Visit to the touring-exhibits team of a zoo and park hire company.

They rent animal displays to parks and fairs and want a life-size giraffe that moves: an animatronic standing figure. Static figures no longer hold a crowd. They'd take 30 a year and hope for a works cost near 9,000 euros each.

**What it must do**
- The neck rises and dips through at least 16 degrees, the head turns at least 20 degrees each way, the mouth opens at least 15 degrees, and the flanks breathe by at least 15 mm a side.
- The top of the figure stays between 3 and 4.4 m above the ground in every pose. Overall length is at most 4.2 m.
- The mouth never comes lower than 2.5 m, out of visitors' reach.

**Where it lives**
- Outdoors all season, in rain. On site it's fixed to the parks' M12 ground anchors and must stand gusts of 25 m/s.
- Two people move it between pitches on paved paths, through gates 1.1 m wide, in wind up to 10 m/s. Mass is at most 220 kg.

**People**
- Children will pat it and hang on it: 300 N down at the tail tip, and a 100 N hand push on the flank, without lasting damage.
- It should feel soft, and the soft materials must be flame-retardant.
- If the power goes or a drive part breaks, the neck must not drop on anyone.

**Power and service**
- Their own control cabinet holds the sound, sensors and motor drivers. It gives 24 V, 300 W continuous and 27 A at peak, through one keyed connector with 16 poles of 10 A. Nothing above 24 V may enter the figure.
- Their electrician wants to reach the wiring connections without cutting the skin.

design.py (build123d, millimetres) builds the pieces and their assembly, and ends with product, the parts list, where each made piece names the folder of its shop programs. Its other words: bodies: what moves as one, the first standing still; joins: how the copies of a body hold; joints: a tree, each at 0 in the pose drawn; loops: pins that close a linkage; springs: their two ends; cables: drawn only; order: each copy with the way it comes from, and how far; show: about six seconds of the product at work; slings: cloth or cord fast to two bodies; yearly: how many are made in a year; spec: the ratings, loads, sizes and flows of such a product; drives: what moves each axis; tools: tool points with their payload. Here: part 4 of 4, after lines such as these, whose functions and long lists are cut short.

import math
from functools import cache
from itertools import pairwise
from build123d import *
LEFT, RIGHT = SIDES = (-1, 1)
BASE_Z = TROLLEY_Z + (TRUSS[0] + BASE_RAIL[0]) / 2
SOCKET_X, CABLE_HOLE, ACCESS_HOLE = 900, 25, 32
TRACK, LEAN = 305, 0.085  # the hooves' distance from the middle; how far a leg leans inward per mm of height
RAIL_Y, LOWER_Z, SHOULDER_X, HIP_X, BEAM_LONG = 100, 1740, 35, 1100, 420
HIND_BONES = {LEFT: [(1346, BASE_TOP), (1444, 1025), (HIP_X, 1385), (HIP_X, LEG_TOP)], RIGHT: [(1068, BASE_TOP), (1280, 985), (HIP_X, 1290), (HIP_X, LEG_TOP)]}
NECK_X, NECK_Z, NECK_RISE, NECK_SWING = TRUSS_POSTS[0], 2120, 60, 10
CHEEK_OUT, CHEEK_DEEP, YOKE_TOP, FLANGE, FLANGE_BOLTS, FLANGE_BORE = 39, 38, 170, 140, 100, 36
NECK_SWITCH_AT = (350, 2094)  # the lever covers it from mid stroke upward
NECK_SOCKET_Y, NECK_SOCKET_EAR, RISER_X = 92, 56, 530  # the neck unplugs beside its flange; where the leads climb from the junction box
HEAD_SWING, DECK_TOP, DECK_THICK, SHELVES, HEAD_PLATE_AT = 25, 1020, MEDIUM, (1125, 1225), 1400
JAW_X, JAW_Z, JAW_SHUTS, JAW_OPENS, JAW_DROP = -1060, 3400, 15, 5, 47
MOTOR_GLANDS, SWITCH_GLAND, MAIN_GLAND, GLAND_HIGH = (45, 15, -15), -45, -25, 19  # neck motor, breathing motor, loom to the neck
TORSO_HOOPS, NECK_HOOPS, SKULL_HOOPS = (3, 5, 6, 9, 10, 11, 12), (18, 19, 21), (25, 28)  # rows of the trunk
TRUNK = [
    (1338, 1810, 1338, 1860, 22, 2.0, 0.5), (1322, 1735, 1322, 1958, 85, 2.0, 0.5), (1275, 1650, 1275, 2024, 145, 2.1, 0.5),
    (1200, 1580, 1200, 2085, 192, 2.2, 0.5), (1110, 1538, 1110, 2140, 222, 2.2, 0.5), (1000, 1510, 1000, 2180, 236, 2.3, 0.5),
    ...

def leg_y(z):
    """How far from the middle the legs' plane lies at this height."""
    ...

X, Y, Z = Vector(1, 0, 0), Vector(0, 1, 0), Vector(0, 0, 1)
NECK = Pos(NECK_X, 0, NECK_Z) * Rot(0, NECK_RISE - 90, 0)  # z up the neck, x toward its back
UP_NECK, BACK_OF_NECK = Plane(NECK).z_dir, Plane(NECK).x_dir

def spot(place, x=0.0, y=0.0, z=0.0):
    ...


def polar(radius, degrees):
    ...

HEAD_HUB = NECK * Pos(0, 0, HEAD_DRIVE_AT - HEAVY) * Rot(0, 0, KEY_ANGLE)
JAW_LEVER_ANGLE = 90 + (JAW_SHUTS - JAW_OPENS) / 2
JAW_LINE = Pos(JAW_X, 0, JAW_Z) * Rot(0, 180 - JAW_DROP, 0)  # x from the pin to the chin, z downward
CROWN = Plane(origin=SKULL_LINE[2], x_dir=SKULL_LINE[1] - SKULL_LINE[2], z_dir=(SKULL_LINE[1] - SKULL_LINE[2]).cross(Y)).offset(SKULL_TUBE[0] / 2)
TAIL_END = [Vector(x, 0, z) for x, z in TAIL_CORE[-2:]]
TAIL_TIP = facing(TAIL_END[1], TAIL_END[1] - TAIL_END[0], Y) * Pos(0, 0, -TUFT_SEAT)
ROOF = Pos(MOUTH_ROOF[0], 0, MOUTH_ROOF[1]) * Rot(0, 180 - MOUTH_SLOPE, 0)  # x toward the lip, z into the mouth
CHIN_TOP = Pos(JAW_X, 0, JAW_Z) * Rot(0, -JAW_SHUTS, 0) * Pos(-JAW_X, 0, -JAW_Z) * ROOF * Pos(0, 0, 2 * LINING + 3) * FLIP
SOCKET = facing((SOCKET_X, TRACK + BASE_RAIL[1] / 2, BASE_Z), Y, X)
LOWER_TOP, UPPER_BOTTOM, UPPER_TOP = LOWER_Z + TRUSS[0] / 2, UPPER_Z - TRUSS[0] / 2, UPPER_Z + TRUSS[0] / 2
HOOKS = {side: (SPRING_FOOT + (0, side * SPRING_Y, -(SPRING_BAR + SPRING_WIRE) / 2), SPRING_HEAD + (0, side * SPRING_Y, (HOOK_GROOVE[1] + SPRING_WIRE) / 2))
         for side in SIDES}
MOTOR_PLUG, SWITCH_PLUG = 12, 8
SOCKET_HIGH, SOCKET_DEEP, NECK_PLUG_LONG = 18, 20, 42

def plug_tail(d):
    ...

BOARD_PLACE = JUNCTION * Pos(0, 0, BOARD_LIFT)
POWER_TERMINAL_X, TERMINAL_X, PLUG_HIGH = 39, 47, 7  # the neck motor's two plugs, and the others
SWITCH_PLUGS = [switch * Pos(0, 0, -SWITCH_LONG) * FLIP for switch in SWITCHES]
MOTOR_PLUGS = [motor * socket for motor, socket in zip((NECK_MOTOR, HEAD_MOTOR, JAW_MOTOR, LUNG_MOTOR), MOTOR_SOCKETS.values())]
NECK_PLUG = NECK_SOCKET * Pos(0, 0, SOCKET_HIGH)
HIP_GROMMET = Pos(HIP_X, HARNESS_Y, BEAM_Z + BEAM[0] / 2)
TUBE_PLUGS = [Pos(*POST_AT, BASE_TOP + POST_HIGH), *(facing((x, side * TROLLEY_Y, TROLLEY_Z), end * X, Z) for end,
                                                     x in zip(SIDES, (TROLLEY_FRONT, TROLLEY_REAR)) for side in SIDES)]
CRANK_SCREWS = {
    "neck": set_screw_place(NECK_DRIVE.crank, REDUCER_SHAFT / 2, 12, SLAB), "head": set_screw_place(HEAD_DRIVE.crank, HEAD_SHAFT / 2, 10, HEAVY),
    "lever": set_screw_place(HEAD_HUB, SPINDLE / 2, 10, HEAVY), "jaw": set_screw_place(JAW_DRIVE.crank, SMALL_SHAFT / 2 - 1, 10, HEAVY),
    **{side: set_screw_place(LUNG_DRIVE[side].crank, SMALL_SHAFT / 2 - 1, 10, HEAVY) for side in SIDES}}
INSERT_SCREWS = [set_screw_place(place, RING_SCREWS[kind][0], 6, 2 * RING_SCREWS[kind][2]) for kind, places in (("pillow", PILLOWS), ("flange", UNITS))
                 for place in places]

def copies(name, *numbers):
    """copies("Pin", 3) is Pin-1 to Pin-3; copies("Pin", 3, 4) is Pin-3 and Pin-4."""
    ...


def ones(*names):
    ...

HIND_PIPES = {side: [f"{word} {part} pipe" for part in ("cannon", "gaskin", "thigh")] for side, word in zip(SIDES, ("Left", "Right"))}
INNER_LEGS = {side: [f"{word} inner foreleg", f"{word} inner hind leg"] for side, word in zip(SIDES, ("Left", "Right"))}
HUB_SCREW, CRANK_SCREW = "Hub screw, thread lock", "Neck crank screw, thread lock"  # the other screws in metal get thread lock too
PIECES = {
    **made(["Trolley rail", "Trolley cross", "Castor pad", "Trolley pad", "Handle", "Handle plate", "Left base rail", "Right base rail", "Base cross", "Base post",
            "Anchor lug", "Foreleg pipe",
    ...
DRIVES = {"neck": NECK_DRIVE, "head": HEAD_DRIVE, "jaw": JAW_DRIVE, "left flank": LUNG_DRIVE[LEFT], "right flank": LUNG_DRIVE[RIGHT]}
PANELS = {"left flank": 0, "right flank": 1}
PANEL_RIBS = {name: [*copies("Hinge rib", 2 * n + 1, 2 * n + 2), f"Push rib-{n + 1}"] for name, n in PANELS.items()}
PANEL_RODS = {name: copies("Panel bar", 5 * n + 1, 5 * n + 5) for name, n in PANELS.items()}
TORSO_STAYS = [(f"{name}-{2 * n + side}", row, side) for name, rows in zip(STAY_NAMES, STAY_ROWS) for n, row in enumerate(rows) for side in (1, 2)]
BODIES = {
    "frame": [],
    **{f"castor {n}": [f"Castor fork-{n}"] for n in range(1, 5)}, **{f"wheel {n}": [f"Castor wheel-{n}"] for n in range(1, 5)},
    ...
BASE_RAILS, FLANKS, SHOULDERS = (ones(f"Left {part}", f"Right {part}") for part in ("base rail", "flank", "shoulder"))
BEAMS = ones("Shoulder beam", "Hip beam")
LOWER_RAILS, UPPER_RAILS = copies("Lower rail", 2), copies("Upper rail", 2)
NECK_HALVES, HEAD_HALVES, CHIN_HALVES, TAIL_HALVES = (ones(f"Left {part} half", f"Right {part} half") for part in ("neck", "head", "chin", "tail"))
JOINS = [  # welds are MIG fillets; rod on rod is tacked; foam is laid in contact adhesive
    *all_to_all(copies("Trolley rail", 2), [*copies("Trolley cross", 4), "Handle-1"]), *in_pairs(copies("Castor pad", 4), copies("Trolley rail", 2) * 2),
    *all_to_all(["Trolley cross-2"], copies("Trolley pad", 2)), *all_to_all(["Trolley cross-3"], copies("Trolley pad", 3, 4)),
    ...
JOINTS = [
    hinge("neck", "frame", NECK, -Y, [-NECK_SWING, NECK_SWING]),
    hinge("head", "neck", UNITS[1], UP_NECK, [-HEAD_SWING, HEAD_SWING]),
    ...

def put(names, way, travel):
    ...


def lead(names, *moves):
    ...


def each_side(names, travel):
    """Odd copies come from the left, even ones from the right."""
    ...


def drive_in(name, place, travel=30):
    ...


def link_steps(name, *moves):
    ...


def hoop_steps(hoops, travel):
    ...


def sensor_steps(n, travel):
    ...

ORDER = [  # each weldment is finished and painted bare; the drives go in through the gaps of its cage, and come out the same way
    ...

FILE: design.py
    {"group": "skeleton", "steps": [
        {"put": BASE_RAILS[:1]}, put(copies("Base cross", 3), Y, 80), put(BASE_RAILS[1], Y, 80), put(copies("Anchor lug", 4), -Z, 30), put("Base post-1", Z, 30),
        put(copies("Foreleg pipe", 2), Z, 30), *(put(ones(left, right), Z, 60) for left, right in zip(*HIND_PIPES.values())), put(BEAMS, Z, 30),
        put(LOWER_RAILS, Z, 50), put(copies("Truss cross", 2), Z, 50), put(ones("Spring anchor", "Breathing motor plate", "Tail tube"), Z, 60),
        put("Box shelf-1", -Z, 30), put(copies("Truss post", 6), Z, 30), put(UPPER_RAILS, Z, 30), put("Truss cross-3", Z, 50),
        *each_side(copies("Truss brace", 2), 60), put(copies("Bearing pad", 2), Z, 30), put(copies("Stop bar", 2), -Y, 260), put("Neck motor plate-1", Z, 400),
        put(copies("Panel lug", 2), -Y, 30), put(copies("Panel lug", 3, 4), Y, 30), *each_side([copy for copy, *_ in TORSO_STAYS], 60),
        *hoop_steps(TORSO_HOOPS, 280), put(copies("Flap tab", 2), Z, 20), put([*copies("Back stringer", 2), *copies("Loin stringer", 2)], Z, 60),
        put([c for word in ("Breast", "Groin", "Paunch") for c in copies(f"{word} stringer", 2)], -Z, 400)]},
    put("@skeleton", Z, 100),
    *(lead(copies(name, 4)[n::2], Z * 90, side * Y * 250) for name in ("Anchor washer", "Anchor screw") for n, side in enumerate(SIDES)),
    *(drive_in(plug, place) for plug, place in zip(copies("Tube plug", 5), TUBE_PLUGS)),
    put("Leg grommet-1", Z, 20), lead("Leg grommet-2", Z * 10, Y * 60), put("Leg grommet-3", -Z, 80),
    put("Supply socket-1", Y, 30), put(copies("Socket screw", 4), Y, 20),

    {"group": "neck drive", "steps": [{"put": ones("Neck motor", "Neck motor shaft")}, put("Neck crank-1", -Y, 30),
                                      drive_in(f"{CRANK_SCREW}-1", CRANK_SCREWS["neck"])]},
    lead("@neck drive", -Y * 5, Z * 110, X * 300, -Y * 11, Z * 480), lead(copies("Neck motor screw", 4), Y * 30, -X * 20, Y * 200),
    put(copies("Neck buffer", 4), Z, 30), put(copies("Buffer nut", 4), -Z, 20),
    {"group": "yoke", "steps": [{"put": ["Neck shaft-1"]}, *each_side(copies("Yoke cheek", 2), 120), put("Spring pin-1", -Y, 150),
                                put("Yoke flange-1", UP_NECK, 30),
                                *(put([f"Pillow block-{n + 1}", f"Pillow insert-{n + 1}"], side * Y, 60) for n, side in enumerate(SIDES)),
                                *(drive_in(f"Insert screw-{n + 1}", INSERT_SCREWS[n], 10) for n in range(2))]},
    lead("@yoke", Z * 10, -X * 450), put(copies("Pillow washer", 4), Z, 20), put(copies("Pillow screw", 4), Z, 40),
    *link_steps("neck", -Y * 6, X * 260, Y * 30, Z * 450), put("Neck pin nut-1", Y, 15), *each_side(copies("Balance spring", 2), 20), *sensor_steps(1, 60),
    {"group": "breathing drive", "steps": [{"put": ones("Breathing motor", "Breathing motor shaft")},
                                           *(step for n, side in enumerate(SIDES)
                                             for step in (put(f"Breathing crank-{n + 1}", side * X, 20),
                                                          drive_in(f"{HUB_SCREW}-{n + 4}", CRANK_SCREWS[side])))]},
    lead("@breathing drive", Z * 10, -Y * 320), put(copies("Breathing motor screw", 4), -Z, 20),
    *(step for (name, n), side in zip(PANELS.items(), SIDES) for step in (
        {"group": name, "steps": [{"put": PANEL_RODS[name][:1]}, put(PANEL_RIBS[name], -side * Y, 40), put(PANEL_RODS[name][1:], side * Y, 40)]},
        put(f"@{name}", side * Y, 150),
        put(f"Panel pin-{2 * n + 1}", side * X, 30), put(f"Panel pin-{2 * n + 2}", -side * X, 30),
        *link_steps(name, DRIVES[name].axis * 20, Z * 65, side * Y * 260),
        put(f"Small pin nut-{n + 2}", -side * X, 10))),
    {"group": "junction box", "steps": [{"put": ["Junction box-1"]}, put([*copies("Motor gland", 3), "Switch gland-1"], -X, 20), put("Main gland-1", X, 20)]},
    lead("@junction box", -Z * 20, -X * 100, -Z * 300), put(copies("Box screw", 4), -Z, 80), put("Junction board-1", -Z, 70),
    put(copies("Board screw", 4), -Z, 60), drive_in("Motor plug-1", MOTOR_PLUGS[0], 20), drive_in("Motor plug-4", MOTOR_PLUGS[3], 20),
    drive_in("Switch plug-1", SWITCH_PLUGS[0], 15), put("Lid gasket-1", -Z, 20), put("Box lid-1", -Z, 20), put(copies("Lid screw", 4), -Z, 25),

    {"group": "neck", "steps": [
        {"put": ["Spar foot-1"]}, *(put(name, UP_NECK, 30) for name in ones("Neck spar", "Motor deck", "Head mast")),
        put([*copies("Mast gusset", 2), "Wire stay C-1"], BACK_OF_NECK, 50), put([*copies("Bearing shelf", 2), *ones("Wire stay A", "Wire stay B")], -BACK_OF_NECK, 30),
        *hoop_steps(NECK_HOOPS, 140), put(copies("Nape stringer", 2), BACK_OF_NECK, 40), put(copies("Throat stringer", 2), -BACK_OF_NECK, 40),
        {"group": "spindle", "steps": [{"put": ["Head spindle-1"]}, put("Head stop-1", UP_NECK, 130), put("Spindle flange-1", UP_NECK, 20)]},
        *(step for n, path in ((1, (-BACK_OF_NECK * 65, UP_NECK * 120)), (2, (-BACK_OF_NECK * 80,)))
          for step in ({"put": [f"Flange unit-{n}", f"Flange insert-{n}"], "path": [list(move) for move in path]},
                       put(copies("Flange unit screw", 2 * n - 1, 2 * n), UP_NECK, 35), put(copies("Flange unit nut", 2 * n - 1, 2 * n), -UP_NECK, 20))),
        put("@spindle", UP_NECK, 220), *(drive_in(f"Insert screw-{n + 1}", INSERT_SCREWS[n], 10) for n in (2, 3)),
        put("Spindle key-1", Plane(HEAD_HUB).x_dir, 15), lead("Head lever-1", -UP_NECK * 20, -Y * 130), drive_in(f"{HUB_SCREW}-2", CRANK_SCREWS["lever"], 15),
        *sensor_steps(2, 60),
        {"group": "head drive", "steps": [{"put": ones("Head motor", "Head motor shaft")}, put("Head crank-1", UP_NECK, 20),
                                          drive_in(f"{HUB_SCREW}-1", CRANK_SCREWS["head"])]},
        put("@head drive", -BACK_OF_NECK, 200), put(copies("Head motor screw", 4), -UP_NECK, 20), *link_steps("head", UP_NECK * 10, -Y * 130),
        put("Neck socket-1", -UP_NECK, 30), put(copies("Socket screw", 5, 8), -UP_NECK, 20),
        drive_in("Motor plug-2", MOTOR_PLUGS[1], 15), drive_in("Switch plug-2", SWITCH_PLUGS[1], 15)]},
    put("@neck", UP_NECK, 100), put(copies("Spar screw, thread lock", 4), UP_NECK, 30), drive_in("Neck plug-1", NECK_PLUG, 15),

    put("Belly-1", -Z, 450), {"group": "flap", "steps": [{"put": ["Belly flap-1"]}, put(copies("Flap magnet", 2), Z, 20)]}, put("@flap", -Z, 120),
    *each_side(FLANKS, 400), *each_side(SHOULDERS, 400), *(put(ones(*INNER_LEGS[side]), -side * Y, 60) for side in SIDES),
    put(copies("Left claw", 4), -Y, 70), put(copies("Right claw", 4), Y, 70), *each_side(TAIL_HALVES, 60), drive_in("Tail tuft-1", TAIL_TIP, 80),
    *each_side(NECK_HALVES, 220), lead("Root sleeve-1", UP_NECK * 440 + BACK_OF_NECK * 30, UP_NECK * 740), put("Poll sleeve-1", UP_NECK, 220),

    {"group": "head", "steps": [
        {"put": ["Skull foot-1"]}, put("Skull beam-1", UP_NECK, 30), put("Skull plate-1", Y, 30), put("Jaw hub-1", Y, 40), put("Jaw stop-1", -X, 20),
        put("Ear wire-1", Y, 170), put(ones("Horn bar", "Wire stay E"), Z, 20), put("Wire stay D-1", -BACK_OF_NECK, 20), *hoop_steps(SKULL_HOOPS, 100),
        *each_side(copies("Jaw bush", 2), 20), put(ones("Jaw motor", "Jaw motor shaft"), Y, 120), put(copies("Jaw motor screw", 4), -Y, 20),
        put("Jaw crank-1", -Y, 80), drive_in(f"{HUB_SCREW}-3", CRANK_SCREWS["jaw"]),
        {"group": "jaw", "steps": [{"put": ["Jaw loop-1"]}, *each_side(ones("Jaw lever", "Jaw cheek"), 20)]},
        put("@jaw", -Vector(*polar(1, JAW_LEVER_ANGLE)).rotate(Axis.X, 90), 110), put("Jaw pin-1", -Y, 70), put(copies("Jaw clip", 2), -X, 20),
        *link_steps("jaw", -Y * 12, -X * 220), lead("Small pin nut-1", Y * 6, -X * 25, -Y * 40), *sensor_steps(3, 70)]},
    put("@head", UP_NECK, 120), put(copies("Skull screw, thread lock", 4), UP_NECK, 25),
    drive_in("Motor plug-3", MOTOR_PLUGS[2], 12), drive_in("Switch plug-3", SWITCH_PLUGS[2], 15),
    {"group": "chin", "steps": [{"put": CHIN_HALVES[:1]}, put(CHIN_HALVES[1], Y, 60), drive_in("Tongue-1", CHIN_TOP, 10), drive_in("Teeth-1", CHIN_TOP, 10)]},
    *each_side(HEAD_HALVES, 150), drive_in("Palate-1", ROOF, 10), put("@chin", Plane(JAW_LINE).x_dir, 100), drive_in("Jowl-1", ROOF, 170),

    put(copies("Horn rod", 2), CROWN.z_dir, 130), put(copies("Horn", 2), CROWN.z_dir, 100), *each_side(ones("Left ear", "Right ear"), 60),
    *each_side(copies("Eye", 2), 30)]


def cable(d, *stretches):
    """Each stretch is a body and the corners of the cable's way on it; every corner is a bend of over three diameters."""
    way = [(body, Vector(corner)) for body, *points in stretches for corner in points]
    marks = [(*way[0], way[1][1] - way[0][1])]
    for (_, a), (body, b), (_, c) in zip(way, way[1:], way[2:]):
        before, after = (b - a).normalized(), (c - b).normalized()
        cut = max(3.2 * d * math.tan(math.radians(before.get_angle(after)) / 2), d)
        marks += [(body, b - before * cut, before), (body, b + after * cut, after)]
    marks.append((*way[-1], way[-1][1] - way[-2][1]))
    return {"d": d, "finish": "black rubber", "through": [[body, list(point), list(heading.normalized())] for body, point, heading in marks]}


def on_neck(*points):
    return [spot(NECK, *point) for point in points]


def on_board(x, y):
    return spot(BOARD_PLACE, x, y, PLUG_HIGH)


def from_board(x, y, to):
    """From a plug on the board, through the gland in line with it, as far as to along the body."""
    return [on_board(x, y), Vector(to, *list(on_board(x, y))[1:])]


def into(plug, d, run):
    """Straight into the tail of an angled plug."""
    return [spot(plug * Pos(run, 0), *plug_tail(d)), spot(plug, *plug_tail(d))]


def up_the_spar(x, out):
    """From the back of the neck's socket, up the right side of the spar."""
    return on_neck((x / 2, NECK_SOCKET_Y + out, YOKE_TOP + SOCKET_DEEP), (x / 2, NECK_SOCKET_Y + out, 215), (x, 30, 340), (x, 30, 930))


# Supply. The control box, which is left out, holds the mains supply, the show controller, the sound player with its speaker,
# every fuse and driver, and the stop button, whose contactor cuts the drivers' 24 V. Nothing in the figure needs resetting.
#   24 V, 27 A    four reversing drivers, one a motor; each holds its motor to the peak current, and trips after 2 s over the rated one, the neck's over 6.5 A
#   24 V, 0.2 A   fused, for the home switches, whose signals go to three inputs of the controller
# Both come through the supply socket and the main cable (4 x 1.5, 6 x 0.75 and 5 x 0.25 mm2) to plugs J1 (30 A) and J2 (8 A a pole) of the junction board.
#   neck motor        7 A, peak 14 A: two poles and two cores each way, J1, J3, lead 2 x 2.5 mm2
#   breathing motor   1.9 A, peak 3.8 A: J2, J4, lead 2 x 1.5 mm2
#   head motor        2.5 A, peak 5 A: J2, J5, loom (4 x 0.75 and 4 x 0.25 mm2), neck plug and socket, lead 2 x 0.75 mm2
#   jaw motor         1.3 A, peak 2.6 A: as the head motor
#   head and jaw home switches: J2, J5, loom, neck plug and socket; neck home switch: J2, J6; leads 3 x 0.25 mm2
# The worm gears hold the axes, so there are no brakes; there is no fan.
RIGHT_HIND = [Vector(x, leg_y(z), z) for x, z in HIND_BONES[RIGHT]]
CABLES = [
    cable(12, ["frame", spot(SOCKET, z=-SOCKET_DEEP), (SOCKET_X, TRACK - 22, BASE_Z), (SOCKET_X + 80, TRACK - 22, BASE_Z - 10), RIGHT_HIND[0] + (-12, 3, -45),
               *RIGHT_HIND[1:3], spot(HIP_GROMMET, z=-70), spot(HIP_GROMMET, z=68), (HIP_X - 60, 36, LOWER_TOP + 30),
               *from_board(TERMINAL_X + 6, MAIN_GLAND, HIP_X - 150)[::-1]]),
    cable(4, ["frame", on_board(84, MAIN_GLAND + 5), on_board(74, MAIN_GLAND + 18), on_board(74, MOTOR_GLANDS[0]), on_board(POWER_TERMINAL_X + 17, MOTOR_GLANDS[0])]),
    cable(8, ["frame", *from_board(-POWER_TERMINAL_X - 12, MOTOR_GLANDS[0], RISER_X), *into(MOTOR_PLUGS[0], MOTOR_PLUG, 43)]),
    cable(8, ["frame", *from_board(-TERMINAL_X - 6, MOTOR_GLANDS[1], RISER_X), (RISER_X, -52, 1840), *into(MOTOR_PLUGS[3], MOTOR_PLUG, 34)]),
    cable(4, ["frame", *from_board(-TERMINAL_X - 6, SWITCH_GLAND, RISER_X + 12), (RISER_X + 12, 55, NECK_SWITCH_AT[1]), *into(SWITCH_PLUGS[0], SWITCH_PLUG, 90)]),
    cable(8, ["frame", *from_board(-TERMINAL_X - 6, MOTOR_GLANDS[2], RISER_X), (RISER_X - 15, 45, UPPER_TOP + 16), (450, RAIL_Y, UPPER_TOP + 16),
              (290, RAIL_Y, UPPER_TOP + 16), (200, RAIL_Y, 2195)], ["neck", spot(NECK_PLUG, z=NECK_PLUG_LONG + 30), spot(NECK_PLUG, z=NECK_PLUG_LONG)]),
    cable(6, ["neck", *up_the_spar(-18, -4), *on_neck((-88, 54, 985)), *into(MOTOR_PLUGS[1], MOTOR_PLUG, 24)]),
    cable(4, ["neck", *up_the_spar(-10, 3), *on_neck((-36, 32, 960), (-56, -20, 985)), *into(SWITCH_PLUGS[1], SWITCH_PLUG, 24)]),
    cable(6, ["neck", *up_the_spar(6, -4), *on_neck((26, 44, 1000), (34, 48, 1110), (34, 48, 1260), (0, 60, 1330))],
          ["head", *on_neck((-30, 56, 1400), (-50, 40, 1470)), *into(MOTOR_PLUGS[2], MOTOR_PLUG, 28)]),
    cable(4, ["neck", *up_the_spar(14, 3), *on_neck((32, 48, 1000), (39, 53, 1110), (39, 53, 1260), (4, 66, 1330))],
          ["head", *on_neck((-27, 63, 1400), (-36, 56, 1480)), (-770, 56, 3505), (-960, 56, 3505), *into(SWITCH_PLUGS[2], SWITCH_PLUG, 30)])]

product = {
    "name": "Animatronic giraffe",
    "yearly": 30,
    "pieces": PIECES, "bodies": BODIES, "joins": JOINS, "joints": JOINTS, "order": ORDER, "cables": CABLES,
    "loops": [{"between": [f"{name} rod", name], "at": list(drive.ends[1].position), "axis": list(drive.axis)} for name, drive in DRIVES.items()],
    "springs": [{"copy": f"Balance spring-{n + 1}", "from": ["frame", list(HOOKS[side][0])], "to": ["neck", list(HOOKS[side][1])]} for n,
                side in enumerate(SIDES)],
    "slings": [["Root sleeve-1", "frame", "neck"], ["Poll sleeve-1", "neck", "head"], ["Jowl-1", "head", "jaw"]],
    "tools": [{"on": "Left head half-1", "at": [TRUNK[-1][0], 0, TRUNK[-1][1]], "payload_kg": 0}],  # the muzzle; it carries nothing
    # The cranks turn at up to 6, 10, 30 and 12 rpm. Neck, head and jaw are rated at the joint and at mid stroke, where their linkages give least; the neck at the 6.5 A of its trip.
    "drives": [
        {"joint": "neck", "by": ones("Neck motor", "Neck motor shaft"), "rated": 279, "peak": 600, "speed": 6},
        {"joint": "head", "by": ones("Head motor", "Head motor shaft"), "rated": 25, "peak": 50, "speed": 26},
        {"joint": "jaw", "by": ones("Jaw motor", "Jaw motor shaft"), "rated": 5, "peak": 10, "speed": 31},
        {"joint": "breathing crank", "by": ones("Breathing motor", "Breathing motor shaft"), "rated": 5, "peak": 10, "speed": 72}],
    "show": [
        {"move": {"neck": NECK_SWING / 2, "head": HEAD_SWING, "jaw": -JAW_SHUTS, "breathing crank": 90}, "seconds": 1.6, "steady": True},
        {"move": {"neck": NECK_SWING, "head": 0, "jaw": JAW_OPENS, "breathing crank": 180}, "seconds": 1.6, "steady": True},
        {"move": {"neck": NECK_SWING / 2, "head": -HEAD_SWING, "jaw": -JAW_SHUTS, "breathing crank": 270}, "seconds": 1.6, "steady": True},
        {"move": {"neck": 0, "head": 0, "jaw": 0, "breathing crank": 360}, "seconds": 1.6, "steady": True}],
    "spec": {"grams": 176000, "volts": 24, "watts": 300, "use": "outdoor",
             "loads": [{"on": "Tail tube-1", "newtons": 300, "way": [0, 0, -1], "at": list(TAIL_END[1])}]},  # a child hangs on the tail
}
